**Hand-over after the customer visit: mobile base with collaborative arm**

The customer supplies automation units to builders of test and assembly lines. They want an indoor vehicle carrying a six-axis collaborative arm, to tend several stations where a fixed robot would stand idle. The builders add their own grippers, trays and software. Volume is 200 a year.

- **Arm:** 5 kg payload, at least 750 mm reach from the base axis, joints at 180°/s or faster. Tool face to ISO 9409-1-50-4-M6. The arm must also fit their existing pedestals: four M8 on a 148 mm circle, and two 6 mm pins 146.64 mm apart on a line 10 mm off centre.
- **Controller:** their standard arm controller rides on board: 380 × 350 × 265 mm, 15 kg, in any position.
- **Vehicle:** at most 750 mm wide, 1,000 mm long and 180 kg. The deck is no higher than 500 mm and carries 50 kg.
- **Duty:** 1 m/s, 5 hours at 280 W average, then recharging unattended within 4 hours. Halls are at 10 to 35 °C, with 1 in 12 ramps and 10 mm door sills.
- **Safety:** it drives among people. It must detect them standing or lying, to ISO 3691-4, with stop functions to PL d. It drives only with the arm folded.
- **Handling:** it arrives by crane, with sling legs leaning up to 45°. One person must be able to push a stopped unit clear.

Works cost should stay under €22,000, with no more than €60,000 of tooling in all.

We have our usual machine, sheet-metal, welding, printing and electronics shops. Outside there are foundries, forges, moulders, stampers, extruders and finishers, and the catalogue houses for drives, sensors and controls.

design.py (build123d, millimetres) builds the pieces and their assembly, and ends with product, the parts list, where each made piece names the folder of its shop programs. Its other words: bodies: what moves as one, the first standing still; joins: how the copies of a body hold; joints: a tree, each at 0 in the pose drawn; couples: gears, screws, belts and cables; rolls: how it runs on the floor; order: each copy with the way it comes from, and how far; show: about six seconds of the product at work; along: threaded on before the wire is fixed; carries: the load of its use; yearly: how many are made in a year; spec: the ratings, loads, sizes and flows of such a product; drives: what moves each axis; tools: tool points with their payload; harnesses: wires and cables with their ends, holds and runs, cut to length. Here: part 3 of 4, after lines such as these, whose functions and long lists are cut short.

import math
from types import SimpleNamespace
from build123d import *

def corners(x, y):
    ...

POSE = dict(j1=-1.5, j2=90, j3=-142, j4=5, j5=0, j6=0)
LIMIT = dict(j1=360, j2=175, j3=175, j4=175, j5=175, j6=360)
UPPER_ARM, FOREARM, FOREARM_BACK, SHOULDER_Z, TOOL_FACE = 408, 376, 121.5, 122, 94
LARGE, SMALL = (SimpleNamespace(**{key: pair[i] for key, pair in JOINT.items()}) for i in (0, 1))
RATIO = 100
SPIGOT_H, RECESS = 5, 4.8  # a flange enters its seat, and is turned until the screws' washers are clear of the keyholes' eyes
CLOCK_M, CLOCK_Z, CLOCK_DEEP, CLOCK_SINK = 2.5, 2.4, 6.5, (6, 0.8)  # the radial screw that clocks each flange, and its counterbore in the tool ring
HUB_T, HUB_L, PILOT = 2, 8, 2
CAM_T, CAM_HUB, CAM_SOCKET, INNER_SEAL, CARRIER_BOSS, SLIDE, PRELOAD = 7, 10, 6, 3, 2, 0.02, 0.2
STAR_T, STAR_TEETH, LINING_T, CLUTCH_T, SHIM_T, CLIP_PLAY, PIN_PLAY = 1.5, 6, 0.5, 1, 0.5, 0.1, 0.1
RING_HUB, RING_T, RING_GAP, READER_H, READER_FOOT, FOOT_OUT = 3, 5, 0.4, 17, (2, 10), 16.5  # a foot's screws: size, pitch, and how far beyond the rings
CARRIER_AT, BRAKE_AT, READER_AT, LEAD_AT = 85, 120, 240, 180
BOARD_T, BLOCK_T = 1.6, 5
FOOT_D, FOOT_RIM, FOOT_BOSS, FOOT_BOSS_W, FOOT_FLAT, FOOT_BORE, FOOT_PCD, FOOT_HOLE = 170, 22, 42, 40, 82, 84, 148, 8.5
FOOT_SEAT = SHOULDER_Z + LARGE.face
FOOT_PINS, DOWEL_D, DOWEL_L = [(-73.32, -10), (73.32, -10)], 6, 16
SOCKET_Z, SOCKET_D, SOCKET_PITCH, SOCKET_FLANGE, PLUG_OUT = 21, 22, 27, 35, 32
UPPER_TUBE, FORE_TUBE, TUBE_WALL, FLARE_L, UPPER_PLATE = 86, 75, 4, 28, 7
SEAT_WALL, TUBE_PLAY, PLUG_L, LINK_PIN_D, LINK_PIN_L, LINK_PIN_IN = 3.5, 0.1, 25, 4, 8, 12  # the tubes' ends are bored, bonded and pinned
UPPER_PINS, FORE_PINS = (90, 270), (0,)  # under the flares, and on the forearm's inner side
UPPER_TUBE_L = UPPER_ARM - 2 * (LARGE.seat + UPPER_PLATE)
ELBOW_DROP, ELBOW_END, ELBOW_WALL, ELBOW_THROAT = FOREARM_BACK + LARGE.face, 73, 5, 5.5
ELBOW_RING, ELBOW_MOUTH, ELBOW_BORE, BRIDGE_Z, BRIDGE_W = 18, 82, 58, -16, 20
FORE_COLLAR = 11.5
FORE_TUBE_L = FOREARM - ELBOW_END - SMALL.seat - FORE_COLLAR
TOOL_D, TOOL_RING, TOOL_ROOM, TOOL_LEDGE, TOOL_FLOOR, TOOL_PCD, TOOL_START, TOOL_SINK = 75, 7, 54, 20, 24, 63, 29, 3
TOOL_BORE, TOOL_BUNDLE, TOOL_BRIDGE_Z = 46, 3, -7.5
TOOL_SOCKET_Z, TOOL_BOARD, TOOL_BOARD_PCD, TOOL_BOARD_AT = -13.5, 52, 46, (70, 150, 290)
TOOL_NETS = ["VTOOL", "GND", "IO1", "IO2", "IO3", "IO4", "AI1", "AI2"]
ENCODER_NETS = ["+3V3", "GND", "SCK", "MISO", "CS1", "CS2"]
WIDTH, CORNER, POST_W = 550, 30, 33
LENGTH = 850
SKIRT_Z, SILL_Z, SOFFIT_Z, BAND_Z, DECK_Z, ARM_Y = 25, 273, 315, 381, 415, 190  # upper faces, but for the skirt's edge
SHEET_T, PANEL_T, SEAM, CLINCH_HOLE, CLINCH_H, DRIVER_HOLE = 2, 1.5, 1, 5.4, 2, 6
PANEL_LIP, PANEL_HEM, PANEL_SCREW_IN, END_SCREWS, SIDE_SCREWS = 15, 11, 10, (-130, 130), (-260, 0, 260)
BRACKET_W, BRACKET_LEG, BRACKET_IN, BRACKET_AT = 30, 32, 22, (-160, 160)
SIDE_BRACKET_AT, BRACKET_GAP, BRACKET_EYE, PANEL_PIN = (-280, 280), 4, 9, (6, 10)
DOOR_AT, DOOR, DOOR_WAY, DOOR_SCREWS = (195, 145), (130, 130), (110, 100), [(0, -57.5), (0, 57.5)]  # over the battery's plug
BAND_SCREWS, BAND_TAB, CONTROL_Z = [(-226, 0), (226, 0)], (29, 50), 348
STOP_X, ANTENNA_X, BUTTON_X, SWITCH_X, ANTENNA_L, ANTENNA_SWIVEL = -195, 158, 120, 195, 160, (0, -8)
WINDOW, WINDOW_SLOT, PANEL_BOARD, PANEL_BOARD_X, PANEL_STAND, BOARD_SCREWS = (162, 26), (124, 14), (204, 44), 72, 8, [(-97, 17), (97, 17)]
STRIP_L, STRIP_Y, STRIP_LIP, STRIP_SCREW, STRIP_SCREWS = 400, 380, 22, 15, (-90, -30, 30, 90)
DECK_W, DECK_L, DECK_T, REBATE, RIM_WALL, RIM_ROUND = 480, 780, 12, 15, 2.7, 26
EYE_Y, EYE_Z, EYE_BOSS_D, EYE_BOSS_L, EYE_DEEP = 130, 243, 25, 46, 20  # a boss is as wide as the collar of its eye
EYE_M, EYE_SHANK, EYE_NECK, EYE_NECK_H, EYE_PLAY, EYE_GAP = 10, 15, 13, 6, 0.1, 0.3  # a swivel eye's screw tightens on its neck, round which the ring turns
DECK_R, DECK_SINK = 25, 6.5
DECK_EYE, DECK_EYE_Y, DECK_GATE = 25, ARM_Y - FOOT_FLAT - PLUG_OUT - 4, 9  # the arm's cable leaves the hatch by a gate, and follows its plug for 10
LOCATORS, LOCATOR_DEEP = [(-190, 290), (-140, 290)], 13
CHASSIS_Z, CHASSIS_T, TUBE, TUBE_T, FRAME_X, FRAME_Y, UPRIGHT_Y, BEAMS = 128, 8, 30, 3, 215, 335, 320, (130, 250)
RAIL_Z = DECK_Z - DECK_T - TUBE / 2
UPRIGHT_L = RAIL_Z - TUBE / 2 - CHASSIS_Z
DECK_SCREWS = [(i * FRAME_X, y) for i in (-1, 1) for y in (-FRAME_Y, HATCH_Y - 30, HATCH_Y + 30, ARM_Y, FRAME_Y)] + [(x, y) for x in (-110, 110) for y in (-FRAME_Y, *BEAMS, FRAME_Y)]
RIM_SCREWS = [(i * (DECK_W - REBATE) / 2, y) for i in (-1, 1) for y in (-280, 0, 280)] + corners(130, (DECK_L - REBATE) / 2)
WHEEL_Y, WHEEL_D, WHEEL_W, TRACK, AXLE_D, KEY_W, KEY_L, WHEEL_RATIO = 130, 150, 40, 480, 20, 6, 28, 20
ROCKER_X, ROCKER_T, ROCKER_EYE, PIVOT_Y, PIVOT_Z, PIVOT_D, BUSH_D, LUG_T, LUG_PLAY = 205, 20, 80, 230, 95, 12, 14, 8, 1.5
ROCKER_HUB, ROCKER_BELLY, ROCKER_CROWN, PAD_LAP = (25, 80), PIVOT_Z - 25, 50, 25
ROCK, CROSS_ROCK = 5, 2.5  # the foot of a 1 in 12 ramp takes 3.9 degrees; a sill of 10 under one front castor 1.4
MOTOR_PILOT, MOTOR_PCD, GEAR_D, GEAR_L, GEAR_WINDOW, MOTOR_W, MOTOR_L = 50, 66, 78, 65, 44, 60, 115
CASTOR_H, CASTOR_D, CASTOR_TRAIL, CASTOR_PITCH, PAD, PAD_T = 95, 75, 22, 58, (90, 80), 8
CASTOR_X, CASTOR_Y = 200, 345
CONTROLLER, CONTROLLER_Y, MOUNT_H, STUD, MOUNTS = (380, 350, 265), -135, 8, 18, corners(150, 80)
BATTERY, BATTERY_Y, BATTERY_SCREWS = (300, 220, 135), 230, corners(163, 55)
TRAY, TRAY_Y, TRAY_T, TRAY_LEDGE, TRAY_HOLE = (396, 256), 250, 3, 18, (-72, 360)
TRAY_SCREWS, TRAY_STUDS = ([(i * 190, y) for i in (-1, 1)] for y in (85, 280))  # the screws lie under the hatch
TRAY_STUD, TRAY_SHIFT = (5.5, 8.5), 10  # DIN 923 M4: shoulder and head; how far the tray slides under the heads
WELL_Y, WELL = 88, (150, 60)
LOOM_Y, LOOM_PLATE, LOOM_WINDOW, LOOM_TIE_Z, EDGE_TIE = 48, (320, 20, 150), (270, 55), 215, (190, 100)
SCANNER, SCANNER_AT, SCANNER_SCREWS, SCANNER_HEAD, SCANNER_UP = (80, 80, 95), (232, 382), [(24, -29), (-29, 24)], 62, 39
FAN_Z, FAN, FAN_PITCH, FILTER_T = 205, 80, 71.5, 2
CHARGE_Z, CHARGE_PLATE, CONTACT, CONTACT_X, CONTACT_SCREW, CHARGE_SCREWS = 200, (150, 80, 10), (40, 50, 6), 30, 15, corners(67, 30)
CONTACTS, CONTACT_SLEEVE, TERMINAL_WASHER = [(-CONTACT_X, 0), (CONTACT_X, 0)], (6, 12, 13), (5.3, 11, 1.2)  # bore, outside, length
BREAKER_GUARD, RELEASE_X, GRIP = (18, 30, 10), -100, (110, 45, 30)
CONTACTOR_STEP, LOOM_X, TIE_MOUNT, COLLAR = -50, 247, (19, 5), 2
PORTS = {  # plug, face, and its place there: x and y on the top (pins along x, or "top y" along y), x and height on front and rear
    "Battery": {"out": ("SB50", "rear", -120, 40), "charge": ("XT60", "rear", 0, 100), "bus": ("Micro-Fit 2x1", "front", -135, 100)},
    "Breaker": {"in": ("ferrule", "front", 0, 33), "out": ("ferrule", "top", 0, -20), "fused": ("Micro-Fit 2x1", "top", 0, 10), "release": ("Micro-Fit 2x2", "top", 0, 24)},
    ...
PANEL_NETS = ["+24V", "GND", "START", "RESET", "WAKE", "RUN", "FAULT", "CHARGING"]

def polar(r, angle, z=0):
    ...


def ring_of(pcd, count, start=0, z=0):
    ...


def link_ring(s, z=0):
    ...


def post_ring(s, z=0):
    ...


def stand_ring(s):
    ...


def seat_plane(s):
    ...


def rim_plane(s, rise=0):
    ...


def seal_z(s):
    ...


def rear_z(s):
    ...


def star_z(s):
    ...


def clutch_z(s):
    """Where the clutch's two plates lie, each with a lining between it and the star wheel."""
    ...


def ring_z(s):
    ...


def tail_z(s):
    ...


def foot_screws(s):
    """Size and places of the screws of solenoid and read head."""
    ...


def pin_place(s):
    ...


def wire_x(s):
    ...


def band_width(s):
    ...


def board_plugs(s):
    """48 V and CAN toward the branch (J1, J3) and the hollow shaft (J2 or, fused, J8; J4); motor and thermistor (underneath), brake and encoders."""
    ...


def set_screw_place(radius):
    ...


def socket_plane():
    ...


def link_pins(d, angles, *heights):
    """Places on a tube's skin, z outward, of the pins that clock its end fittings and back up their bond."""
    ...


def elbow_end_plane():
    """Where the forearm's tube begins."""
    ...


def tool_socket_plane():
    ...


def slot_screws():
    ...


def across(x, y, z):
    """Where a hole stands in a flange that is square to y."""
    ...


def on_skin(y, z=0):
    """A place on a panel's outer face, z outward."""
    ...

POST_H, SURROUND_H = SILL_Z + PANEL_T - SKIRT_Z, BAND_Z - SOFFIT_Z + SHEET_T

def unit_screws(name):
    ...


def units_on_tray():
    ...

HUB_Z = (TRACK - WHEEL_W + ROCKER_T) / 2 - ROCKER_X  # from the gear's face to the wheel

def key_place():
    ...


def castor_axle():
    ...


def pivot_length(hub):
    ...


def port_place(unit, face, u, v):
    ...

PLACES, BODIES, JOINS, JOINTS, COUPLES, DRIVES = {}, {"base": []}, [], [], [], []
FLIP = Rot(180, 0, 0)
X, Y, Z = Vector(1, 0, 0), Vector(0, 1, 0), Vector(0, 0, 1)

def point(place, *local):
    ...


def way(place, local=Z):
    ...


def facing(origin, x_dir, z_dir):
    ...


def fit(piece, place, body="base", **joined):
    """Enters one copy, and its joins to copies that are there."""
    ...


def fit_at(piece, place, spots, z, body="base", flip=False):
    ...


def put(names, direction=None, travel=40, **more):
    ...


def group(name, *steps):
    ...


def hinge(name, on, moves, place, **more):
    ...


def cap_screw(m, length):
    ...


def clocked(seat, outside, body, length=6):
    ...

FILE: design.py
def module(axis, s, at, out, held, driven, on_flange=False):
    """One joint: its housing stands at `at` and belongs to the body `held`; its flange lies at `out` and belongs to `driven`."""
    spin, slip, pin, up, down = f"{axis} rotor", f"{axis} clutch", f"{axis} brake", way(at), way(at, -Z)
    own = lambda piece, z=0, body=held, frame=at, **joined: fit(f"{s.name} {piece}", frame * Pos(0, 0, z), body, **joined)
    unit = lambda angle: at * Rot(0, 0, angle) * Pos(s.ring / 2 + FOOT_OUT, 0, s.carrier_top)
    j = SimpleNamespace(name=axis.upper(), s=s, at=at, out=out, seat=at * seat_plane(s).location, brake_at=unit(BRAKE_AT), reader_at=unit(READER_AT))
    j.housing = own("housing")
    seal = own("shaft seal", seal_z(s), press=j.housing)
    j.stator = own("stator", s.stack_z, glue=j.housing)
    shaft = own("motor shaft", 0, spin)
    magnets = own("rotor", s.stack_z, spin, glue=shaft)
    j.carrier = own("carrier")
    bush = fit(f"{s.name} lead bush", at * Pos(polar(s.lead_r, LEAD_AT, s.deck)), held, glue=j.carrier)
    j.block = own("cable block", s.carrier_top - BLOCK_T, glue=j.carrier)
    front = [own("front bearing outer", s.front_z, press=j.housing), own("front bearing inner", s.front_z, spin, press=shaft)]  # C3, into the warmed housing, with retaining compound
    rear = [own("rear bearing outer", rear_z(s)), own("rear bearing inner", rear_z(s), spin, press=shaft)]
    tail = [own("tail bearing outer", tail_z(s) - s.tail[2], spin, glue=shaft), own("tail bearing inner", tail_z(s) - s.tail[2], driven)]
    washer, lip = own("wave washer", rear_z(s) + s.rear[2]), own("inner seal", s.gear_back - CAM_SOCKET, spin, press=shaft)
    gear = [own("gear case"), own("gear output", -s.face, driven, out), own("wave generator", 0, spin)]
    trim = own("trim ring", s.end, glue=j.housing)
    j.flange, hub = own("output flange", 0, driven, out), own("shaft hub", 0, driven, out)
    tube, mouth = own("output shaft", HUB_T, driven, out, glue=hub), own("hub bush", 0, driven, out, glue=hub)
    plates, linings = [own("clutch plate", z, spin) for z in clutch_z(s)], [own("clutch lining", star_z(s) + z, spin) for z in (-LINING_T, STAR_T)]
    star = own("star wheel", star_z(s), slip)
    clutch = [own("thrust collar", rear_z(s) + s.rear[2], spin), plates[0], linings[0], star, linings[1], plates[1], own("clutch spring", clutch_z(s)[1] + CLUTCH_T, spin),
              own("clutch shim", ring_z(s) - SHIM_T, spin)]
    rings = [[put(own(f"{kind} encoder ring", 0, body, place), up), put(fit("Set screw M2x3", place * set_screw_place(across / 2 + 3), body), way(at, X), 5)]
             for kind, body, across, place in (("motor", spin, s.flats, at * Pos(0, 0, ring_z(s))),
                                               ("output", driven, s.tube - SLIDE / 2, at * Pos(0, 0, tail_z(s) + RING_GAP + RING_T) * FLIP))]
    clip, brake = own("circlip", ring_z(s) + RING_T, spin), "Large brake" if s is LARGE else "Brake"  # the circlip takes the spring's load, through the ring's steel hub
    j.brake, plunger, j.reader = fit(f"{brake} solenoid", j.brake_at, held), fit(f"{brake} pin", at * Pos(pin_place(s) + Z * s.carrier_top), pin), fit("Read head", j.reader_at, held)
    j.board, j.grommet = (own(piece, s.carrier_top + s.stand_l) for piece in ("drive board", "grommet"))
    stands, posts = stand_ring(s), post_ring(s)
    j.group = group(
        j.name, put(j.housing), put(front, up, 100), put(j.stator, up, 100),
        group(spin, put(shaft), put(magnets, up, 60), put(rear, up), put(tail, up), put(lip, down)), put(f"@{spin}", up, 120),
        put(washer, up, 60), put(j.carrier, up, 60), put(bush, up, 60),
        put(fit_at(cap_screw(s.post_m, 4 * s.post_m), at, ring_of(2 * s.carrier_r, 3, CARRIER_AT), s.carrier_top, held), up, 60),
        put(seal, down),  # after the shaft, so that the front bearing's inner ring can be backed up while it is pressed
        put(gear, down), put(fit_at(cap_screw(s.gear_m, s.gear_l), at, ring_of(s.gear_pcd, s.gear_n), s.gear_seat - s.gear_thick, held, True), down),
        put(fit_at(cap_screw(s.cam_m, 8), at, ring_of(s.cam_pcd, 4), s.gear_back - CAM_HUB, spin, True), down, 50),
        put(trim, down), put(j.flange, down),
        put(fit_at(cap_screw(s.out_m, s.out_l), out, ring_of(s.out_pcd, s.out_n), s.out_m + 0.5, driven, True), down),
        group(f"{axis} output shaft", put(hub), put(tube, up), put(mouth, down)), put(f"@{axis} output shaft", down, 130),
        put(fit_at(cap_screw(s.hub_m, 8), out, ring_of(s.hub_pcd, 4, 45), 0, driven, True), down),
        *(put(piece, up) for piece in clutch), *rings[0], put(clip, up), *rings[1], put([j.brake, plunger], up), put(j.reader, up),
        put([screw for m, spots in foot_screws(s) for screw in fit_at(cap_screw(m, 8), at, spots, s.carrier_top + 2, held)], up),
        put(fit_at(f"{s.name} standoff", at, stands, s.carrier_top, held) + fit_at(f"{s.name} post", at, posts, s.carrier_top, held), up, 60),
        put(j.board, up), put(j.grommet, up), put(fit_at(cap_screw(s.stand_m, 8), at, stands, s.carrier_top + s.stand_l + BOARD_T, held), up))
    j.closing = [put(j.block, up, 60), put(own("gasket", 0, held, at * rim_plane(s).location, glue=j.housing), up, 70), put(own("cap"), up, 70),
                 put(fit_at(cap_screw(s.post_m, 8), at, posts, s.carrier_top + s.post_l + s.cap_wall, held), up, 15),
                 put(own("band", s.end - s.trim - band_width(s), press=trim), in_place="opened")]  # a closed band, stretched on
    j.clock = clocked(out, s.barrel, driven, 8) if axis == "j1" else clocked(out, s.branch - 2 * CLOCK_SINK[1] * (axis == "j6"), driven)
    # The arm's own range; the controller keeps it clear of the vehicle.
    hinge(axis, *((driven, held) if on_flange else (held, driven)), at, range=[-LIMIT[axis] - POSE[axis], LIMIT[axis] - POSE[axis]])
    hinge(spin, held, spin, at)
    hinge(slip, spin, slip, at * Pos(0, 0, star_z(s) + STAR_T / 2), holds_by=[linings[1], star])
    # The solenoid holds its pin up only while current flows
    JOINTS.append({"name": pin, "type": "slide", "on": held, "moves": pin, "at": point(j.brake_at, s.pin_out - FOOT_OUT, 0, 9), "axis": down, "range": [0, s.stroke], "holds_by": [j.brake, plunger]})
    COUPLES.append({"follows": spin, "drive": axis, "ratio": RATIO if on_flange else -RATIO, "between": [gear[2], gear[1]], "unit": True})
    # With 5 kg at full reach J2 holds 110 N m: more than its gear's rated torque, but within the 140 that the gear bears on average.
    DRIVES.append({"joint": axis, "by": [j.stator, magnets], "rated": s.rated, "peak": s.peak, "speed": s.speed, "brake": True})
    return j


def started(s, seat, body):
    """The hexagon screws that are started in a seat before the flange goes over their heads. Once it is clocked, an open-ended torque spanner tightens them
    through the gap that the band closes, 4.5 high over the washers (small: 3.5): 6 N m, 6.5 kN, 160 MPa on the flange (small: 1.2 N m, 2.2 kN, 100 MPa)."""
    return put(fit_at(f"Hexagon screw M{s.link_m}x{s.link_l}", seat, link_ring(s), s.plate, body), way(seat), 20)


def pinned(tube, at, d, length, angles, fittings, body):
    return [put(fit("Link pin", at * place, body, press=[tube, fitting]), way(at * place), 15)
            for z, fitting in zip((LINK_PIN_IN, length - LINK_PIN_IN), fittings) for place in link_pins(d, angles, z)]


def twisted(s, name, seat, sense):
    """Offers a group to a keyhole joint; sense is 1 if it carries the flange, -1 if it carries the seat."""
    return put(f"@{name}", way(seat, Z * sense), 30, turn={"at": point(seat, 0, 0, 0), "axis": way(seat), "angle": -s.twist * sense})

def build_arm():
    foot_at = Pos(0, ARM_Y, DECK_Z)
    out1 = foot_at * Location((0, 0, FOOT_SEAT), (0, 0, 90))
    j1 = module("j1", LARGE, out1 * Pos(0, 0, -LARGE.face) * Rot(0, 0, POSE["j1"] - 90), out1, "shoulder", "base", True)
    j2 = module("j2", LARGE, j1.seat * Pos(0, 0, -LARGE.face) * Rot(0, 0, POSE["j2"]), j1.seat, "upper arm", "shoulder", True)
    turn_out = lambda at, s, angle: at * Pos(0, 0, s.face) * Rot(0, 0, angle)
    at3 = j2.at * Pos(UPPER_ARM, 0, 0) * Rot(0, 0, 180)
    j3 = module("j3", LARGE, at3, turn_out(at3, LARGE, 180 + POSE["j3"]), "upper arm", "forearm")
    at4 = j3.out * Pos(FOREARM, 0, -ELBOW_DROP) * Rot(0, 180, 0)
    j4 = module("j4", SMALL, at4, turn_out(at4, SMALL, POSE["j4"]), "forearm", "wrist 1")
    at5 = j4.out * seat_plane(SMALL).location.inverse()
    j5 = module("j5", SMALL, at5, turn_out(at5, SMALL, POSE["j5"]), "wrist 1", "wrist 2")
    at6 = j5.out * seat_plane(SMALL).location.inverse()
    j6 = module("j6", SMALL, at6, turn_out(at6, SMALL, 180 + POSE["j6"]), "wrist 2", "tool")
    arm = SimpleNamespace(joints=[j1, j2, j3, j4, j5, j6], socket_at=foot_at * socket_plane().location, tool_socket_at=j6.out * tool_socket_plane().location)

    arm.socket = fit("Arm socket", arm.socket_at)
    arm.plug = fit("Arm plug", arm.socket_at)
    arm.relief = fit("Cable insert", arm.socket_at * Pos(0, 0, -38), press="Foot-1")
    foot = group("foot", put(fit("Foot", foot_at)), put(arm.relief, -Y), put(arm.socket, -Y),
                 put(fit_at(cap_screw(3, 8), arm.socket_at, corners(SOCKET_PITCH / 2, SOCKET_PITCH / 2), 3), -Y), started(LARGE, out1, "base"))

    upper_at = j2.seat * Pos(0, 0, UPPER_PLATE)
    tube = fit("Upper tube", upper_at, "upper arm")
    flares = [fit("Flare", j.seat * Pos(0, 0, RECESS), "upper arm", press=tube) for j in (j2, j3)]  # held by its own stretch
    flanges = [fit("Upper flange", j.seat, "upper arm", glue=tube) for j in (j2, j3)]
    upper = group("upper link", put(tube), *(put(flange, way(j.seat, -Z)) for flange, j in zip(flanges, (j2, j3))),
                  *pinned(tube, upper_at, UPPER_TUBE, UPPER_TUBE_L, UPPER_PINS, flanges, "upper arm"))
    upper_screws = [put(fit_at(cap_screw(LARGE.link_m, LARGE.link_l), j.seat, [p for p in link_ring(LARGE) if p.X * side > 0], UPPER_PLATE, "upper arm"),
                        path=[way(j.seat, Z * 25), way(j.seat, X * 80 * side)]) for j in (j2, j3) for side in (-1, 1)]

    elbow, wrist_flange = fit("Elbow", j3.out, "forearm"), fit("Forearm flange", j4.seat, "forearm")
    tube_at, arm.bridge = j3.out * elbow_end_plane().location, fit("Elbow bridge", j3.out * Pos(0, 0, BRIDGE_Z), "forearm", glue=elbow)
    fore_tube = fit("Forearm tube", tube_at, "forearm", glue=[elbow, wrist_flange])
    forearm = group("forearm link", put(elbow), put(fore_tube, way(tube_at)), put(wrist_flange, way(tube_at)),
                    *pinned(fore_tube, tube_at, FORE_TUBE, FORE_TUBE_L, FORE_PINS, [elbow, wrist_flange], "forearm"), put(arm.bridge, way(j3.out)), started(LARGE, j3.out, "forearm"))
    bands = [fit("Small band", tube_at * Pos(0, 0, -band_width(SMALL)), "forearm", press=elbow),
             fit("Small band", j4.seat * Pos(0, 0, FORE_COLLAR - band_width(SMALL)), "forearm", press=wrist_flange)]  # held by their own stretch

    arm.tool, back = fit("Tool flange", j6.out, "tool"), way(j6.out)
    arm.tool_board, arm.tool_socket = fit("Tool board", j6.out * Pos(0, 0, -TOOL_LEDGE), "tool"), fit("Tool socket", arm.tool_socket_at, "tool")
    ring = fit("Tool ring", j6.out, "tool")
    arm.tool_bridge = fit("Tool bridge", j6.out * Pos(0, 0, TOOL_BRIDGE_Z), "tool", glue=ring)
    tool = group("tool flange", put(arm.tool), put(arm.tool_board, back),
                 put(fit_at(cap_screw(2, 6), j6.out, [polar(TOOL_BOARD_PCD / 2, a) for a in TOOL_BOARD_AT], BOARD_T - TOOL_LEDGE, "tool"), back),
                 put(arm.tool_socket, way(arm.tool_socket_at)), put(fit("Socket cap", arm.tool_socket_at, "tool"), way(arm.tool_socket_at)), put(ring, back), put(arm.tool_bridge, back),
                 put(fit_at(cap_screw(2.5, 10), j6.out, ring_of(TOOL_PCD, 5, TOOL_START), -TOOL_SINK, "tool"), back), started(SMALL, j6.out, "tool"))

    for j, body in ((j1, "shoulder"), (j4, "forearm"), (j5, "wrist 1"), (j6, "wrist 2")):
        j.group["steps"].append(started(j.s, j.seat, body))
    foot_pins = [fit(pin, foot_at * Pos(*spot, -DOWEL_L / 2)) for pin, spot in zip(("Dowel", "Diamond pin"), FOOT_PINS)]
    arm.order = [
        put(foot_pins, Z), foot, put("@foot", Z), put(fit_at("Foot washer", foot_at, ring_of(FOOT_PCD, 4, 45), FOOT_RIM), Z),
        put(fit_at(cap_screw(8, 35), foot_at, ring_of(FOOT_PCD, 4, 45), FOOT_RIM + 1.6), Z, 70),
        j1.group, twisted(LARGE, "J1", j1.out, 1), j1.clock, j2.group, twisted(LARGE, "J2", j2.out, 1), j2.clock,
        upper, put("@upper link", way(j2.seat)), *upper_screws[:2], j3.group, put("@J3", way(j2.seat)), *upper_screws[2:],
        *(clocked(j.seat, LARGE.branch, "upper arm") for j in (j2, j3)), put(flares, along=tube),  # stretched onto the tube beforehand, and slid over the screws now
        forearm, twisted(LARGE, "forearm link", j3.out, -1), j3.clock,
        j4.group, twisted(SMALL, "J4", j4.seat, -1), clocked(j4.seat, SMALL.branch, "forearm"),
        j5.group, twisted(SMALL, "J5", j4.out, -1), j4.clock, j6.group, twisted(SMALL, "J6", j5.out, -1), j5.clock,
        tool, twisted(SMALL, "tool flange", j6.out, -1), j6.clock,
        *(step for j in arm.joints for step in j.closing), put(bands, in_place="opened"),  # closed bands, stretched on
        put(arm.plug, -Y, 10)]
    JOINS.extend([pin, "Deck-1", "press"] for pin in foot_pins)  # the dowel's m6 in H7 is a transition fit; the blind hole keeps it
    return arm


def skin_place(angle):
    """A panel's frame on the front (0), right (90), rear (180) or left (270): x inward from its face, y up from the floor."""
    return Rot(0, 0, angle) * facing((0, -(WIDTH if angle % 180 else LENGTH) / 2, 0), Y, X)


def pivots():
    """Each rocker's pivot, and the length of its hub."""
    return {"left": (facing((-ROCKER_X, PIVOT_Y, PIVOT_Z), -Y, -X), ROCKER_T), "right": (facing((ROCKER_X, PIVOT_Y, PIVOT_Z), Y, X), ROCKER_T),
            "cross": (facing((0, -CASTOR_Y, PIVOT_Z), X, -Y), ROCKER_HUB[1])}


def build_frame():
    """MIG welded in a jig, then powder coated."""
    plate = fit("Chassis plate", Pos(0, 0, CHASSIS_Z - CHASSIS_T))
    lugs = [fit("Pivot lug", at * Pos(0, 0, z), weld=plate) for at, hub in pivots().values() for z in (hub / 2 + LUG_PLAY, -hub / 2 - LUG_PLAY - LUG_T)]
    loom = fit("Loom plate", Pos(0, LOOM_Y, CHASSIS_Z + LOOM_PLATE[2] / 2), weld=plate)
    legs = [fit("Upright", Location((x, y, CHASSIS_Z + UPRIGHT_L / 2), (0, 90, 0)), weld=plate) for x, y in corners(FRAME_X, UPRIGHT_Y)]
    sill = fit("Sill", Pos(0, 0, SILL_Z - SHEET_T), weld=legs)
    walls = [fit("Slot wall", facing((i * (FRAME_X + 8), 0, (SILL_Z + SOFFIT_Z - SHEET_T) / 2), Y * i, X * i), weld=sill) for i in (-1, 1)]
    eye_rails = [fit("Eye rail", Location((i * FRAME_X, 0, EYE_Z), (0, 0, 90)), weld=pair) for i, pair in ((-1, legs[:2]), (1, legs[2:]))]
    bosses = [fit("Eye boss", facing((x, y, EYE_Z), Z, X * x), weld=eye_rails[x > 0]) for x, y in corners(FRAME_X + TUBE / 2, EYE_Y)]
    soffit = fit("Soffit", Pos(0, 0, SOFFIT_Z - SHEET_T), weld=legs)
    rails = [fit("Side rail", Location((i * FRAME_X, 0, RAIL_Z), (0, 0, 90)), weld=pair) for i, pair in ((-1, legs[:2]), (1, legs[2:]))]
    beams = {y: fit("Cross rail", Pos(0, y, RAIL_Z), weld=rails) for y in (-FRAME_Y, *BEAMS, FRAME_Y)}
    tapped = [fit("Deck boss", Pos(x, y, RAIL_Z - TUBE / 2 + TUBE_T), weld=rails[x > 0] if abs(x) == FRAME_X else beams[y]) for x, y in DECK_SCREWS]
    nuts = [fit("Clinch nut", Pos(x, y, SILL_Z - SHEET_T) * FLIP, press=sill) for x, y in slot_screws() + TRAY_SCREWS + TRAY_STUDS]  # clinched: the sheet flows into the shank's undercut
    posts = [put(fit("Corner post", Location((x, y, SKIRT_Z + POST_H / 2), (0, 0, angle)), weld=[plate, sill]), polar(-1, angle + 45))
             for (x, y), angle in zip(corners(WIDTH / 2, LENGTH / 2), (0, 270, 90, 180))]
    return [put(plate), put(lugs, -Z), put([*legs, loom], Z), put(eye_rails, Z), put(bosses[:2], -X), put(bosses[2:], X),
            group("sill", put(sill), put(nuts, -Z, 10)), put("@sill", Z, 120), put(walls, Z), put(soffit, Z, 80),
            put(rails, Z), put(beams.values(), Z), put(tapped, Z), *posts, *build_surround(-1), *build_surround(1)]


def build_surround(i):
    side = fit("Surround", Rot(0, 0, 90 + 90 * i) * Pos(-WIDTH / 2, 0, BAND_Z - SURROUND_H / 2), weld="Soffit-1")
    order = [put(side, X * i)]
    for j in (-1, 1):
        at = facing((i * BAND_SCREWS[1][0], j * (LENGTH / 2 - SHEET_T), CONTROL_Z), X * i, Y * -j)
        tab = fit("Band tab", at, weld=side)
        order += [put(tab, Y * -j, 20), put(fit("Clinch nut", at * Pos(0, 0, SHEET_T), press=tab), Y * -j, 10)]
    return order


def build_castor(name, at, body):
    unit = [fit("Castor plate", at, body), fit("Castor fork", at, f"{name} swivel"), fit("Castor wheel", at * castor_axle(), f"{name} castor")]
    hinge(f"{name} swivel", body, f"{name} swivel", at * Pos(0, 0, CASTOR_H - 8))
    hinge(f"{name} castor", f"{name} swivel", f"{name} castor", at * castor_axle())
    screws = fit_at(cap_screw(6, 12), at, corners(CASTOR_PITCH / 2, CASTOR_PITCH / 2), CASTOR_H - 4, body, True)
    return [put(unit, -Z), put(screws, -Z)]


def build_wheel(side, i, body):
    at, wheel = facing((i * (ROCKER_X - ROCKER_T / 2), WHEEL_Y, WHEEL_D / 2), Y * i, X * i), f"{side} wheel"
    motor = [fit("Wheel motor", at, body), fit("Wheel shaft", at, wheel)]
    hinge(wheel, body, wheel, facing(at.position, Y, X))
    DRIVES.append({"joint": wheel, "by": motor, "rated": 24, "peak": 60, "speed": 3000 * 6 / WHEEL_RATIO, "brake": True})
    return [put(motor, X * -i, 80), put(fit_at(cap_screw(6, 30), at, ring_of(MOTOR_PCD, 4, 45), ROCKER_T, body), X * i),
            put(fit("Key", at * key_place().location, wheel), Z, 10), put(fit("Drive wheel", at * Pos(0, 0, HUB_Z), wheel), X * i, 50),
            put(fit("Wheel washer", at * Pos(0, 0, HUB_Z + WHEEL_W), wheel), X * i), put(fit(cap_screw(6, 16), at * Pos(0, 0, HUB_Z + WHEEL_W + 3), wheel), X * i)]


def build_rocker(name, travel, welded, castors, screw, wheel=()):
    """`welded` are the rocker's plate and its hub, if it has one."""
    (at, hub), body = pivots()[name], f"{name} rocker"
    shoulder = at * FLIP * Pos(0, 0, pivot_length(hub) - hub / 2 - LUG_PLAY - LUG_T)  # the nut tightens on the screw's shoulder, not on the lugs
    hinge(body, "base", body, at, range=[-travel, travel], holds_by="load")  # the floor moves it, and the chassis plate stops it
    pads = [fit("Castor pad", place * Pos(0, 0, CASTOR_H), body, weld=welded[0]) for place in castors.values()]
    bushes = [put(fit("Bush", face * Pos(0, 0, hub / 2), body, press=welded[-1]), way(face), 12) for face in (at, at * FLIP)]
    fitted = [step for castor, place in castors.items() for step in build_castor(castor, place, body)] + (build_wheel(*wheel, body) if wheel else [])
    return [group(body, put(welded[0]), *(put(piece, way(at), hub) for piece in welded[1:]), put(pads, -Z), *bushes, *fitted),
            put(f"@{body}", -Z, 100), put(fit(screw, shoulder * FLIP), way(at), hub + 50),
            put(fit("Pivot washer", shoulder), way(at, -Z), 20), put(fit("Pivot nut", shoulder * Pos(0, 0, 2)), way(at, -Z), 20)]


def build_running_gear():
    order, sides, (front, hub) = [], {"left": -1, "right": 1}, pivots()["cross"]
    for side, i in sides.items():
        rocker = fit("Side rocker", facing((i * ROCKER_X, PIVOT_Y, 0), Y, X), f"{side} rocker")
        order += build_rocker(side, ROCK, [rocker], {f"rear {side}": Pos(i * CASTOR_X, CASTOR_Y)}, "Pivot screw", (side, i))
    beam = fit("Cross rocker", front * Pos(0, -PIVOT_Z), "cross rocker")
    welded = [beam, fit("Rocker hub", front * Pos(0, 0, -hub / 2), "cross rocker", weld=beam)]
    return order + build_rocker("cross", CROSS_ROCK, welded, {f"front {side}": Pos(i * CASTOR_X, -CASTOR_Y) for side, i in sides.items()}, "Long pivot screw")


def build_electrics():
    tray = fit("Tray", Pos(0, TRAY_Y, SILL_Z))
    units = [fit(name, Pos(*at, SILL_Z + TRAY_T)) for name, at in units_on_tray()]
    unit_bolts = [bolt for name, at in units_on_tray() for bolt in fit_at("Button screw M4x8", Pos(*at), unit_screws(name), SILL_Z, flip=True)]
    mounts_at = Pos(0, CONTROLLER_Y, CHASSIS_Z)
    order = [put(fit("Battery", Pos(0, BATTERY_Y, CHASSIS_Z)), Y, 330), put(fit_at(cap_screw(6, 10), Pos(0, BATTERY_Y), BATTERY_SCREWS, CHASSIS_Z + 2), Z),
             group("tray", put(tray), put(fit("Tray grommet", Pos(*TRAY_HOLE, SILL_Z)), Z, 10), put(units, Z, 60), put(unit_bolts, -Z)),
             put(fit_at("Tray stud", Location(), TRAY_STUDS, SILL_Z), Z), put("@tray", path=[[0, -TRAY_SHIFT, 0], [0, 0, 46], [0, 370, 0]]),
             put(fit_at("Button screw M4x8", Location(), TRAY_SCREWS, SILL_Z + TRAY_T), Z),
             group("controller", put(fit("Controller", mounts_at * Pos(0, 0, MOUNT_H))), put(fit_at("Rubber mount", mounts_at, MOUNTS, 0), -Z)),
             put("@controller", Z, 300), put(fit_at("Mount nut", mounts_at, MOUNTS, -CHASSIS_T, flip=True), -Z)]
    for angle in (180, 0):
        at = Rot(0, 0, angle) * Pos(*SCANNER_AT, SILL_Z - SHEET_T)
        order += [put(fit("Scanner", at), path=[[0, 0, -50], way(at, X * -80), way(at, Y * 80)]), put(fit_at(cap_screw(3, 8), at, SCANNER_SCREWS, SHEET_T), path=[[0, 0, 12], way(at, (X + Y) * 70)])]
    return order


def build_fan(at):
    inner = at * on_skin(FAN_Z) * FLIP * Pos(0, 0, PANEL_T)
    fan_at, body = inner * Pos(0, 0, FILTER_T), "right fan" if inner.position.X > 0 else "left fan"
    hinge(body, "base", body, fan_at * Pos(0, 0, 10))
    return [put(fit("Fan filter", inner), way(inner)), put([fit("Fan frame", fan_at), fit("Fan rotor", fan_at, body)], way(inner)),
            put(fit_at("Button screw M4x10", at * on_skin(FAN_Z), corners(FAN_PITCH / 2, FAN_PITCH / 2), 0), way(inner, -Z))]


def build_charger(at):
    face, lug = at * on_skin(CHARGE_Z) * Pos(0, 0, -PANEL_T - CHARGE_PLATE[2]), CHARGE_PLATE[2] - CONTACT_SLEEVE[2]
    return [group("charging plate", put(fit("Charging plate", face)), put(fit_at("Charging contact", face, CONTACTS, CHARGE_PLATE[2]), Y),
                  put(fit_at("Button screw M5x16", face, corners(CONTACT_X, CONTACT_SCREW), 0, flip=True), -Y),
                  put(fit_at("Contact sleeve", face, CONTACTS, lug), -Y), put(fit_at("Terminal washer", face, CONTACTS, lug, flip=True), -Y),
                  put(fit_at("Button screw M5x20", face, CONTACTS, lug - TERMINAL_WASHER[2], flip=True), -Y)),
            put([fit("Clinch nut", at * on_skin(*DOOR_AT) * Pos(x, y, -PANEL_T) * FLIP, press="Rear panel-1") for x, y in DOOR_SCREWS], -Y, 10),
            put("@charging plate", -Y), put(fit_at("Button screw M4x10", at * on_skin(CHARGE_Z), CHARGE_SCREWS, 0), Y)]


def build_door():
    at = skin_place(180) * on_skin(*DOOR_AT)
    return [put(fit("Battery door", at), Y), put(fit_at("Button screw M4x6", at, DOOR_SCREWS, PANEL_T), Y)]


def build_controls(band, at):
    face = at * on_skin(CONTROL_Z)
    places = [("Stop button", "Stop button nut", face * Pos(STOP_X, 0)), *(("Push button", "Push button nut", face * Pos(i * BUTTON_X, 0)) for i in (-1, 1)),
              *(("Antenna", "Antenna nut", face * Location((i * ANTENNA_X, 0, 0), (0, 0, lean))) for i, lean in zip((-1, 1), ANTENNA_SWIVEL))]
    stands, back = [(-PANEL_BOARD_X, 0), (PANEL_BOARD_X, 0)], -PANEL_STAND - BOARD_T
    return [put([fit("Clinch standoff", face * Pos(x, y) * FLIP, press=band) for x, y in stands], -Y),  # clinched
            put(fit("Window", face, glue=band), -Y),
            put([fit(control, place) for control, nut, place in places], -Y, 60), put([fit(nut, place * FLIP * Pos(0, 0, SHEET_T)) for control, nut, place in places], Y, 60),
            put(fit("Power switch", face * Pos(SWITCH_X, 0), snap=band), -Y), put(fit_at("Button screw M3x16", face, BOARD_SCREWS, 0), -Y),
            put(fit_at("Board spacer", face, BOARD_SCREWS, -PANEL_STAND), Y), put(fit("Panel board", face * Pos(0, 0, back)), Y),
            put(fit_at(cap_screw(3, 8), face, stands, back, flip=True), Y), put(fit_at("Board nut", face, BOARD_SCREWS, back, flip=True), Y)]


def build_rear_controls(band, at):
    face = at * on_skin(CONTROL_Z)
    places = [("Stop button", "Stop button nut", face * Pos(STOP_X, 0)), ("Release switch", "Push button nut", face * Pos(RELEASE_X, 0))]
    breaker = face * Pos(0, 0, -SHEET_T) * FLIP * Rot(0, 0, 90)
    return [put([fit(control, place) for control, nut, place in places], Y, 60), put([fit(nut, place * FLIP * Pos(0, 0, SHEET_T)) for control, nut, place in places], -Y, 60),
            put(fit("Breaker", breaker), -Y), put(fit_at("Button screw M4x8", breaker, unit_screws("Breaker"), -SHEET_T, flip=True), Y)]


def build_eye(i, y):
    at, body = facing((i * (FRAME_X + TUBE / 2 + EYE_BOSS_L), y, EYE_Z), Z, X * i), f"{'front' if y < 0 else 'rear'} {'left' if i < 0 else 'right'} eye"
    hinge(body, "base", body, at * Pos(0, 0, EYE_NECK_H / 2), holds_by="load")  # the sling turns it
    return put([fit("Tow eye screw", at), fit("Tow eye", at, body)], X * i)


def build_skin():
    order = []
    for angle in (0, 180):
        at = Rot(0, 0, angle) * facing((0, -STRIP_Y, SILL_Z), -Y, -X)
        order += [put(fit("Slot strip", at), way(at, X), 60), put([fit("Button screw M4x8", at * across(STRIP_SCREW, SHEET_T, z)) for z in STRIP_SCREWS], Z, 15)]
    for angle, piece, screws, extra in ((0, "Front panel", END_SCREWS, None), (90, "Side panel", SIDE_SCREWS, build_fan),
                                        (180, "Rear panel", END_SCREWS, build_charger), (270, "Side panel", SIDE_SCREWS, build_fan)):
        at, under, spots = skin_place(angle), CHASSIS_Z - CHASSIS_T, SIDE_BRACKET_AT if angle % 180 else BRACKET_AT
        panel = fit(piece, at)
        brackets = [fit("Panel bracket", at * Pos(PANEL_T, under - BRACKET_GAP, z), weld=panel) for z in spots]  # spot welded
        grommets = [fit("Panel grommet", at * across(BRACKET_IN, under - BRACKET_GAP - SHEET_T, z)) for z in spots]
        order += [group(f"panel {angle}", put(panel), put(brackets, way(at, X)), put(grommets, Z, 10), *(extra(at) if extra else [])), put(f"@panel {angle}", way(at, -X), 60),
                  put([fit("Button screw M4x8", at * across(PANEL_SCREW_IN, SILL_Z + PANEL_T, z)) for z in screws], Z, 15),
                  put([fit("Panel screw", at * across(BRACKET_IN, under, z) * FLIP) for z in spots], -Z)]
    for angle, piece, controls in ((0, "Button band", build_controls), (180, "Rear band", build_rear_controls)):
        at = skin_place(angle)
        band = fit(piece, at)
        order += [group(f"band {angle}", put(band), *controls(band, at)), put(f"@band {angle}", way(at, -X), 60),
                  put(fit_at("Button screw M4x6", at * on_skin(CONTROL_Z), BAND_SCREWS, 0), way(at, -X))]
    return order + [build_eye(i, y) for i, y in corners(1, EYE_Y)]


def build_deck():
    at = Pos(0, 0, DECK_Z)
    return [group("deck", put(fit("Deck", at)), put(fit_at("Locator", at, LOCATORS, 0), Z), put(fit_at(cap_screw(6, 20), at, LOCATORS, -DECK_T, flip=True), -Z)),
            put("@deck", Z), put(fit("Deck hatch", at), Z), put(fit("Deck grommet", at * Pos(0, DECK_EYE_Y, -DECK_T)), Z), put(fit_at(cap_screw(6, 12), at, DECK_SCREWS, -DECK_SINK), Z),
            put(fit("Deck rim", at), Z, 60), put(fit_at("Button screw M4x10", at, RIM_SCREWS, 0), Z)]


ORDER = [*build_frame(), *build_running_gear(), *build_electrics()]
SKIN_ORDER = build_skin() + build_deck()
ARM = build_arm()
DOOR_ORDER = build_door()


# ---- Wiring
# 48 V, 25 A (42 A for a second): battery with its 30 A fuse, breaker in the rear band, two contactors in series, then the wheel drive and the arm's controller.
#   The charging contacts feed the battery's own port, which has a 15 A fuse and is dead until a charger answers. The battery reports by the drive bus.
#   The battery's plug goes in last of all, through its door.
#   The key switch opens both wheel brakes from a 5 A outlet of the breaker, so that the vehicle can be pushed with all else off, but only while it is held against its spring.
#   Its second contact tells the safety controller, which gives the wheels no torque until the key is back and the reset button is pressed.
# 48 V, 10 A, and CAN: controller, foot socket, then from board to board through J1 to J6 to the tool board, which gives the tool 0, 12 or 24 V, 0.8 A.
#   Where the wire gets thinner it leaves by a board's fused outlet (J8): 6.3 A from the elbow to the wrist, 2 A from the last joint to the tool board.
#   Each drive board runs its joint's motor (J5, 12 A or 3 A), brake (J6, 12 V) and both encoders (J7, 3.3 V); the large ones read a thermistor in the winding (J9).
# 24 V, 6 A: the converter, behind a 5 A fuse at the breaker, feeds wheel drive, safety controller, computer and radio, each by a 3 A fuse and the control loom.
#   The power switch's first pole tells the computer to shut down, and its second turns the converter off, and with it the contactors.
#   Wheel drive: both wheel motors with their brakes, and the left fan. Computer: lamps, start button and switch, by the front loom.
#   Safety controller: both scanners, whose fields it switches by the wheels' speed, the right fan, the controller's logic, both stop buttons and the reset button.
#   Each wheel motor's safety encoder is cabled to it: it takes the speed from the sine and cosine itself, and passes the serial position on to the drive.
#   Two safe outputs of the arm's controller report that the arm is folded over the deck; without both, the safety controller gives the wheels no torque.
#   A stop is of category 1: the drives brake, and both contactors drop 0.6 s later, when the brakes close on motors at rest.

HARNESSES, MOUNT_ORDER = [], []
POWER_NETS, BUS_NETS, SIGNAL_COLOURS = ["+48V", "GND"], ["CANH", "CANL"], "red black white yellow green blue grey violet"
WHEEL_NETS = ["+5V", "GND", "DATA+", "DATA-"]
CUT_LIST = {  # free lengths between ends and holds
    "large motor": [22], "large brake": [55], "large encoders": [55], "thermistor": [49], "small motor": [20], "small brake": [36], "small encoders": [37],
    "Foot": [250, 19, 68, 27], "Shoulder": [175, 45, 65, 68, 27], "Upper arm": [360, 45, 65, 45, 65], "Forearm": [152, 385, 70, 27, 33, 52],
    "Wrist 1": [132, 52, 24, 33, 52], "Wrist 2": [132, 52, 24, 33, 52], "Tool": [118, 17, 16, 29, 24], "Tool socket": [19], "Battery": [250],
    "Breaker": [145], "Contactors": [72], "Wheel supply": [85, 110], "Arm supply": [100, 125, 80], "Converter": [80], "Charging": [125, 125], "Battery bus": [90],
    "Arm": [145], "Left wheel motor": [165, 140], "Left wheel encoder": [173, 130], "Right wheel motor": [165, 140],
    "Right wheel encoder": [167, 130], "Control loom": [115, 65, 70, 110, 42, 60, 70, 65, 120], "Drive bus": [95], "Arm stop": [80], "Wheel speed": [75],
    "Computer network": [100], "Safety controller network": [80, 90], "Controller network": [75, 125, 70], "Front scanner": [63, 93, 108, 108, 114, 113, 113, 100],
    "Rear scanner": [63, 125, 95, 59], "Right fan": [90, 110], "Left fan": [90, 110], "Start": [80], "Reset": [80], "Wake": [165],
    "Front loom": [145, 145, 145, 145, 175, 105, 105, 105, 210, 155, 140, 185, 85, 85, 95, 110, 70, 150, 250], "Rear stop": [160, 95], "Brake release": [60, 105, 120, 110, 140],
}


def harness(name, after, ends, runs, wires=(), cables=(), holds=None, covers=()):
    """Runs list ends, holds and points; the free lengths between them are taken in turn from CUT_LIST."""
    lengths = iter(CUT_LIST.get(name) or CUT_LIST.get(name.split(" ", 1)[-1], ()))
    runs = [[item for stop in run[:-1] for item in ([stop, next(lengths, 0)] if isinstance(stop, str) else [list(stop)])] + run[-1:] for run in runs]
    HARNESSES.append({"name": name, "after": after, "ends": ends, "holds": holds or {},
                      "runs": [{"via": run, "cover": covers[k]} if k in dict(covers) else run for k, run in enumerate(runs)],
                      "wires": list(wires), "cables": list(cables)})


def pin_to_pin(nets, size, colours, amps, a="a", b="b", first=(1, 1)):
    return [[net, f"{a}.{first[0] + k}", f"{b}.{first[1] + k}", f"{size} {colour}", amps] for k, (net, colour) in enumerate(zip(nets, colours.split()))]


def single_run(route):
    """From end a to end b by way of points and holds."""
    holds = {f"h{k}": stop for k, stop in enumerate(route) if isinstance(stop, dict)}
    return {"runs": [["a", *(f"h{k}" if isinstance(stop, dict) else stop for k, stop in enumerate(route)), "b"]], "holds": holds}


def lead(name, after, a, b, route, *wires, covers=()):
    harness(name, after, {"a": a, "b": b}, wires=pin_to_pin(*wires), covers=covers, **single_run(route))


def cable(name, after, a, b, route, kind, d, nets=(), amps=()):
    cores = [[net, str(k), str(k), colour, current] for k, (net, colour, current) in enumerate(zip(nets, SIGNAL_COLOURS.split(), amps), 1)]
    harness(name, after, {"a": a, "b": b}, cables=[{"kind": kind, "d": d, "from": "a", "to": "b", **({"cores": cores} if cores else {})}], **single_run(route))


def header(board, ref, **more):
    return {"board": board, "ref": ref, **more}


def end(on, by, place, at, out, row, **more):
    return {"on": on, "by": by, "at": point(place, *at), "out": way(place, out), "row": way(place, row), **more}


def wire_joint(j):
    s, size, top = j.s, j.s.name.lower(), j.s.carrier_top + j.s.stand_l
    winding = s.stack_z + s.stack + s.winding
    lead(f"{j.name} {size} motor", j.board, end(j.stator, "lead", j.at, (-s.lead_r, 0, winding), Z, -Y, pitch=2.5 if s is LARGE else 1.7),
         header(j.board, "J5", fitted_in_place=True), [point(j.at, -s.lead_r - 1, 0, ring_z(s))],
         "UVW", *(("AWG16 PTFE", "yellow green blue", 12) if s is LARGE else ("AWG22 PTFE", "yellow green blue", 3)))
    if s is LARGE:
        lead(f"{j.name} thermistor", j.board, end(j.stator, "lead", j.at, (3.2 - s.lead_r, 0, winding), Z, -Y, pitch=0.8), header(j.board, "J9", fitted_in_place=True),
             [point(j.at, 3.2 - s.lead_r, 1, s.carrier_top)], ["NTC", "GND"], "AWG28 PTFE", "white black", 0.01)
    for name, unit, place, angle, ref, nets in (("brake", j.brake, j.brake_at, BRAKE_AT, "J6", ["+12V", "BRAKE"]), ("encoders", j.reader, j.reader_at, READER_AT, "J7", ENCODER_NETS)):
        lead(f"{j.name} {size} {name}", j.board, end(unit, "lead", place, (-3.5, 0, 9), X, Y), header(j.board, ref),
             [point(j.at, *polar(s.board / 2 - 0.5, angle, z)) for z in (top, top + 10)], nets, "AWG30", SIGNAL_COLOURS, 0.2)


def on_board(board, power, bus, hold, route=(), bends=((), ())):
    """One side of a link's harness: its two ends with their bends, the hold where they meet, and the way on from there."""
    return SimpleNamespace(ends={"power": (header(board, power), bends[0]), "bus": (header(board, bus), bends[1])}, pins=("power", "bus", 1), hold=hold, route=list(route),
                           plus="FUSED" if power == "J8" else "+48V")


def by_shaft(j, fused=False):
    """Through the grommet in the board's eye, and down the hollow shaft."""
    top, reach = j.s.carrier_top + j.s.stand_l, board_plugs(j.s)["J2"][1]
    return on_board(j.board, "J8" if fused else "J2", "J4", {"by": j.grommet, "at": point(j.at, 0, 0, top + BOARD_T / 2), "along": way(j.at)},
                    [point(j.at, 0, 0, z) for z in (0, j.s.face + 3)], ([] if fused else [point(j.at, 0, y, top + 14) for y in (reach + 8, 8)], ()))


def by_branch(j):
    """Over the board's edge, through the carrier's notch and out through the seat; the cable block goes in last."""
    s = j.s
    return on_board(j.board, "J1", "J3", {"by": j.block, "after": j.block, "at": point(j.at, wire_x(s), 0, s.carrier_top - BLOCK_T / 2), "along": way(j.at)},
                    [point(j.at, s.seat - 6, 0, 2)], ((), [point(j.at, wire_x(s), 3, s.carrier_top + s.stand_l + 10)]))


def wire_link(name, after, a, b, size, amps, later, bridge=None, elbow=(), still=False):
    """48 V and the CAN pair from one board to the next: loose fine-stranded wires through a joint, which bear the most twist, and a twisted quad where they lie `still`.
    They are laid while the link is open; `later` gives the steps at which its two sides are connected, as they are fed in."""
    sides = [(k, side, {"after": step} if step else {}) for k, side, step in zip("ab", (a, b), later)]
    ends = {f"{key} {k}": {**plug, **late, "fitted_in_place": True} for k, side, late in sides for key, (plug, bends) in side.ends.items()}
    holds = {k: {**late, **side.hold} for k, side, late in sides} | ({"bridge": bridge} if bridge else {})
    trunk = [["a", *a.route, "bridge"], ["bridge", *elbow, *b.route[::-1], "b"]] if bridge else [["a", *a.route, *b.route[::-1], "b"]]
    runs = trunk + [[f"{key} {k}", *bends, k] for k, side, late in sides for key, (plug, bends) in side.ends.items()]
    wires = (pin_to_pin([a.plus if a.plus == b.plus else f"{a.plus}>{b.plus}", "GND"], f"{size} silicone", "red black", amps, f"{a.pins[0]} a", "power b")
             + pin_to_pin(BUS_NETS, "AWG26 silicone", "white blue", 0.1, f"{a.pins[1]} a", "bus b", (a.pins[2], 1)))
    harness(name, after, ends, runs, wires, holds=holds, covers={k: "twisted" for k, run in enumerate(runs) if run[0].startswith("bus") or still and run is trunk[-1]})


def wire_arm():
    j1, j2, j3, j4, j5, j6 = ARM.joints
    for j in ARM.joints:
        wire_joint(j)
    foot = SimpleNamespace(ends={"socket": (end(ARM.socket, "lead", ARM.socket_at, (0, 0, -16), -Z, X), ())}, pins=("socket", "socket", 3), plus="+48V",
                           hold={"by": ARM.relief, "at": point(ARM.socket_at, 0, 0, -34), "along": list(Y)}, route=[point(j1.out, *at) for at in ((-15, 14, -30), (14, 12, -30), (8, 0, -14))])
    tool = on_board(ARM.tool_board, "J1", "J2", {"by": ARM.tool_bridge, "after": ARM.tool_bridge, "at": point(j6.out, 0, 0, TOOL_BRIDGE_Z + BLOCK_T / 2), "along": way(j6.out)})
    elbow = [point(j3.out, x, 0, z) for x, z in ((25, 3 - ELBOW_DROP), (ELBOW_END, -ELBOW_DROP))]
    bridge = {"by": ARM.bridge, "at": point(j3.out, 0, 0, BRIDGE_Z + BLOCK_T / 2), "along": way(j3.out)}
    wire_link("Foot", ARM.socket, foot, by_shaft(j1), "AWG18", 10, (None, "@J1"))
    wire_link("Shoulder", j2.grommet, by_branch(j1), by_shaft(j2), "AWG18", 9, ("@J2", None))
    wire_link("Upper arm", "@J2", by_branch(j2), by_branch(j3), "AWG18", 5, (None, "@J3"), still=True)
    wire_link("Forearm", ARM.bridge, by_shaft(j3, True), by_branch(j4), "AWG20", 3.5, ("@forearm link", "@J4"), bridge, elbow, still=True)
    wire_link("Wrist 1", "@J4", by_shaft(j4), by_branch(j5), "AWG20", 2.5, (None, "@J5"))
    wire_link("Wrist 2", "@J5", by_shaft(j5), by_branch(j6), "AWG20", 1.5, (None, "@J6"))
    wire_link("Tool", ARM.tool_board, tool, by_shaft(j6, True), "AWG26", 0.5, (None, "@tool flange"))
    lead("Tool socket", ARM.tool_socket, end(ARM.tool_socket, "lead", ARM.tool_socket_at, (0, 0, -8.5), -Z, X, pitch=0.8), header(ARM.tool_board, "J3", fitted_in_place=True),
         [], TOOL_NETS, "AWG28", SIGNAL_COLOURS, 0.8)


def port(unit, name, copy=1):
    plug, face, u, v = PORTS[unit][name]
    return end(f"{unit}-{copy}", plug, PLACES[unit][copy - 1] * port_place(unit, face, u, v), (0, 0, COLLAR), Z, X, **({"pitch": 9} if plug == "ferrule" else {"keyed": "coloured label"}))

def tie(host, foot, normal, along, bundle=6):
    """A cable tie on a self-adhesive mount."""
    place = facing(foot, along, normal)
    mount = fit("Tie mount", place, glue=host)
    MOUNT_ORDER.append(put(mount, normal, 70 if host in ("Tray-1", "Sill-1") else 30))
    return {"tie": mount, "at": point(place, 0, 0, TIE_MOUNT[1] + bundle / 2), "along": list(along)}


def wire_power(after):
    heavy, rail = (POWER_NETS, "6 mm2", "red black", 25), RAIL_Z - TUBE / 2
    breaker = lambda name: {**port("Breaker", name), "after": "@band 180"}
    lead("Battery", after, {**port("Battery", "out"), "after": ARM.plug}, breaker("in"), [(-110, 396, 200), (*TRAY_HOLE, SILL_Z - 5), (*TRAY_HOLE, SILL_Z + 40)], *heavy)
    lead("Breaker", after, breaker("out"), port("Contactor", "front"), [], *heavy)
    lead("Contactors", after, port("Contactor", "rear"), port("Contactor", "rear", 2), [], *heavy)
    lead("Wheel supply", after, port("Contactor", "front", 2), port("Wheel drive", "supply"), [tie("Cross rail-3", (-150, BEAMS[1], rail), -Z, Y, 10)], *heavy)
    lead("Arm supply", after, port("Contactor", "middle", 2), port("Controller", "supply"),
         [tie(f"Cross rail-{k}", (-175, y, rail), -Z, Y, 10) for k, y in ((3, BEAMS[1]), (2, BEAMS[0]))], *heavy)
    lead("Converter", after, breaker("fused"), port("Converter", "in"), [], POWER_NETS, "AWG18", "red black", 3.5)
    lead("Battery bus", after, port("Battery", "bus"), port("Wheel drive", "battery"), [], BUS_NETS, "AWG24", "white blue", 0.1, covers={0: "twisted"})
    rings = {pole: end(f"Button screw M5x20-{copy}", "ring M5", place, (0, 0, 0), X * i, -Z) for pole, copy, place, i in zip(("plus", "minus"), (1, 2), PLACES["Contact sleeve"], (1, -1))}
    harness("Charging", after, {**rings, "battery": port("Battery", "charge")}, [[pole, (i * 8, 392, CHARGE_Z), "battery"] for pole, i in (("plus", 1), ("minus", -1))],
            [["CHARGE", "plus.1", "battery.1", "2.5 mm2 red", 15], ["GND", "minus.1", "battery.2", "2.5 mm2 black", 15]])
    cable("Arm", ARM.plug, {**port("Controller", "arm"), "after": after, "fitted_in_place": True}, end(ARM.socket, "M23 5", ARM.socket_at, (0, -19, PLUG_OUT), -Y, X, drawn=ARM.plug),
          [(-32, 86, 338), point(ARM.socket_at, 0, -50, PLUG_OUT)], "4x1.5 twisted pair cable", 8, POWER_NETS + BUS_NETS, (10, 10, 0.1, 0.1))


def wire_drives(after):
    for copy, (side, i) in enumerate((("Left", -1), ("Right", 1)), 1):
        for name, unit, x, ties, kind, d, nets, amps in (
                ("motor", "Wheel drive", 35, (-88, -18), "5x1.5 cable", 9, ["U", "V", "W", "BRAKE+", "BRAKE-"], (10, 10, 10, 0.4, 0.4)),
                ("encoder", "Safety controller", 22, (48, 80), "8x0.14 screened cable", 5.4, WHEEL_NETS + ["SIN+", "SIN-", "COS+", "COS-"], [0.1] * 8)):
            outlet = end(f"Wheel motor-{copy}", "lead", Location((i * x, WHEEL_Y, WHEEL_D / 2), (45, 0, 0)), (0, 0, 0.65 * MOTOR_W), Z, X)
            held = tie("Loom plate-1", (ties[copy - 1], LOOM_Y + SHEET_T, LOOM_TIE_Z), Y, X, d)  # across, so that the bend takes up the rocker's travel
            cable(f"{side} wheel {name}", after, outlet, port(unit, f"{side.lower()} {name}"), [(i * x, WELL_Y - 10, CHASSIS_Z + 10), held], kind, d, nets, amps)


def wire_controls(after):
    low, under = ["+24V", "GND"], SILL_Z - SHEET_T
    ends = {"converter": port("Converter", "out"), "drive": port("Wheel drive", "control"), "safety": port("Safety controller", "control"), "computer": port("Computer", "supply"),
            "radio": port("Radio", "supply"), "k1": port("Contactor", "coil"), "k2": port("Contactor", "coil", 2)}
    wires = [wire for k, unit in enumerate(("drive", "safety", "computer", "radio")) for wire in pin_to_pin(low, "AWG22", "red black", 1.5, "converter", unit, (1 + 2 * k, 1))]
    wires += pin_to_pin(["STO1", "STO2"], "AWG24", "yellow green", 0.1, "safety", "drive", (3, 3))
    for k in (1, 2):
        wires += pin_to_pin([f"K{k}{net}" for net in ("+", "-", "TEST", "MIRROR")], "AWG24", "orange blue white grey", 0.3, "safety", f"k{k}", (1 + 4 * k, 1))
    runs = [["k2", "t1"], ["k1", "t1"], ["drive", "t1"], ["t1", "t2", "t3"], ["converter", "t2"], ["t3", "safety"], ["t3", "computer"], ["t3", "radio"]]
    harness("Control loom", after, ends, runs, wires, holds={f"t{k}": tie("Tray-1", (x, TRAY_Y, SILL_Z + TRAY_T), Z, X, 7) for k, x in enumerate((-80, 25, 65), 1)})
    lead("Drive bus", after, port("Computer", "bus"), port("Wheel drive", "bus"), [], BUS_NETS, "AWG24", "white blue", 0.1, covers={0: "twisted"})
    lead("Arm stop", after, port("Safety controller", "arm"), port("Controller", "safety"), [], low + ["STOP1", "STOP2", "FOLDED1", "FOLDED2"], "AWG22", SIGNAL_COLOURS, 1)
    lead("Wheel speed", after, port("Wheel drive", "speed"), port("Safety controller", "speed"), [], [side + net for side in "LR" for net in WHEEL_NETS],
         "AWG26", SIGNAL_COLOURS, 0.05, covers={0: "twisted"})
    for unit, route in (("Computer", []), ("Safety controller", [tie("Cross rail-3", (152, BEAMS[1], RAIL_Z - TUBE / 2), -Z, Y, 4)]),
                        ("Controller", [tie(f"Cross rail-{k}", (178, y, RAIL_Z - TUBE / 2), -Z, Y, 4) for k, y in ((3, BEAMS[1]), (2, BEAMS[0]))])):
        cable(f"{unit} network", after, port("Radio", unit), port(unit, "network"), route, "Cat6", 4)
    on_sill = lambda x, y, along, d: tie("Sill-1", (x, y, under), -Z, along, d)
    over = (EYE_Z + TUBE / 2 + under) / 2  # between eye rail and sill
    off_edge = lambda i: on_sill(i * EDGE_TIE[0], EDGE_TIE[1], X, 5)  # keeps a cable clear of the sill's cut edge
    for copy, (name, i, route, angled) in enumerate((
            ("front", -1, [*(on_sill(-LOOM_X, y, Y, 5) for y in (-280, -190, -85, 20)), (-FRAME_X, 95, over), off_edge(-1),
                           *(tie("Loom plate-1", (x, LOOM_Y + SHEET_T, 268), Y, X, 5) for x in (-90, 20))], {}),
            ("rear", 1, [*(on_sill(LOOM_X, y, Y, 5) for y in (280, 160)), (FRAME_X, 105, over), off_edge(1)], {"exit": way(Rot(0, 45, 0), X)})), 1):
        cable(f"{name.title()} scanner", after, end(f"Scanner-{copy}", "lead", Location(), (i * LOOM_X, i * (SCANNER_AT[1] - SCANNER[1] / 2), under - 16), Y * -i, X), port("Safety controller", f"{name} scanner") | angled,
              route, "8x0.14 screened cable", 5.4, low + ["OSSD1", "OSSD2", "TX+", "TX-", "RX+", "RX-"], [0.2] * 8)
    for copy, (name, i, unit) in enumerate((("Right", 1, "Safety controller"), ("Left", -1, "Wheel drive")), 1):
        lead(f"{name} fan", "Tow eye-4", end(f"Fan frame-{copy}", "lead", Location(), (i * (WIDTH / 2 - 16), FAN / 2, FAN_Z + 20), Y, X), port(unit, "fan"),
             [tie(f"Eye rail-{3 - copy}", (i * FRAME_X, 90, EYE_Z - TUBE / 2), -Z, X, 3)], low, "AWG24", "red black", 0.1)


def wire_front(after):
    face = skin_place(0) * on_skin(CONTROL_Z)
    behind = lambda copy, by, x, depth, y=0, **more: end(copy, by, face, (x, y, -depth), -Z, X, **more)
    for name, a, ref in (("START", behind("Push button-1", "solder", -BUTTON_X, 30, pitch=6), "J2"), ("RESET", behind("Push button-2", "solder", BUTTON_X, 30, pitch=6), "J3"),
                         ("WAKE", behind("Power switch-1", "solder", SWITCH_X, 20, -5, pitch=10), "J4")):
        lead(name.title(), "Panel board-1", a, header("Panel board-1", ref), [point(face, BUTTON_X, 16, -40)] if name == "WAKE" else [], ["+24V", name], "AWG24", "red white", 0.1)
    ends = {"computer": port("Computer", "panel"), "safety": port("Safety controller", "stop"), "radio 1": port("Radio", "left"), "radio 2": port("Radio", "right"),
            "board": header("Panel board-1", "J1"), "stop": behind("Stop button-1", "ferrule", STOP_X, 40, pitch=4),
            "switch": behind("Power switch-1", "solder", SWITCH_X, 20, 5, pitch=10), "converter": port("Converter", "remote"),
            **{f"antenna {k}": behind(f"Antenna-{k}", "lead", i * ANTENNA_X, 12) for k, i in ((1, -1), (2, 1))}}
    holds = {f"s{k}": tie("Soffit-1", (LOOM_X, y, SOFFIT_Z), Z, Y) for k, y in enumerate(range(300, -300, -140), 1)}
    holds.update({f"f{k}": tie("Cross rail-1", (x, -FRAME_Y - TUBE / 2, RAIL_Z), -Y, X) for k, x in enumerate(range(185, -120, -100), 1)})
    holds["c"] = tie("Cross rail-3", (70, BEAMS[1], RAIL_Z - TUBE / 2), -Z, X, 3)
    corner = (FRAME_X + 5, FRAME_Y + 28, 340)
    runs = [["s1", "s2", "s3", "s4", "s5", (LOOM_X, -FRAME_Y - 10, 360), "f1", "f2", "f3", "f4"], ["computer", (150, 345, 350), corner, "s1"], ["radio 1", corner, "s1"], ["radio 2", corner, "s1"],
            ["safety", (FRAME_X, 120, 345), "s3"], ["f1", "antenna 2"], ["f2", "board"], ["f4", "antenna 1"], ["f4", "stop"],
            ["f1", "switch"], ["converter", "c", (FRAME_X, 235, 345), "s2"]]
    wires = [wire for wire in pin_to_pin(PANEL_NETS, "AWG24", SIGNAL_COLOURS, 0.1, "computer", "board") if wire[0] != "RESET"]
    wires += pin_to_pin(["RESET"], "AWG24", "yellow", 0.1, "safety", "board", (5, PANEL_NETS.index("RESET") + 1))
    wires += pin_to_pin(["TEST1", "STOP1", "TEST2", "STOP2"], "AWG24", "yellow orange white brown", 0.1, "safety", "stop")
    wires += pin_to_pin(["REMOTE", "REMOTE RETURN"], "AWG24", "pink brown", 0.01, "converter", "switch")
    harness("Front loom", after, ends, runs, wires, [{"kind": "coax", "d": 1.8, "from": f"radio {k}", "to": f"antenna {k}"} for k in (1, 2)], holds, {0: "braid", 1: "braid"})
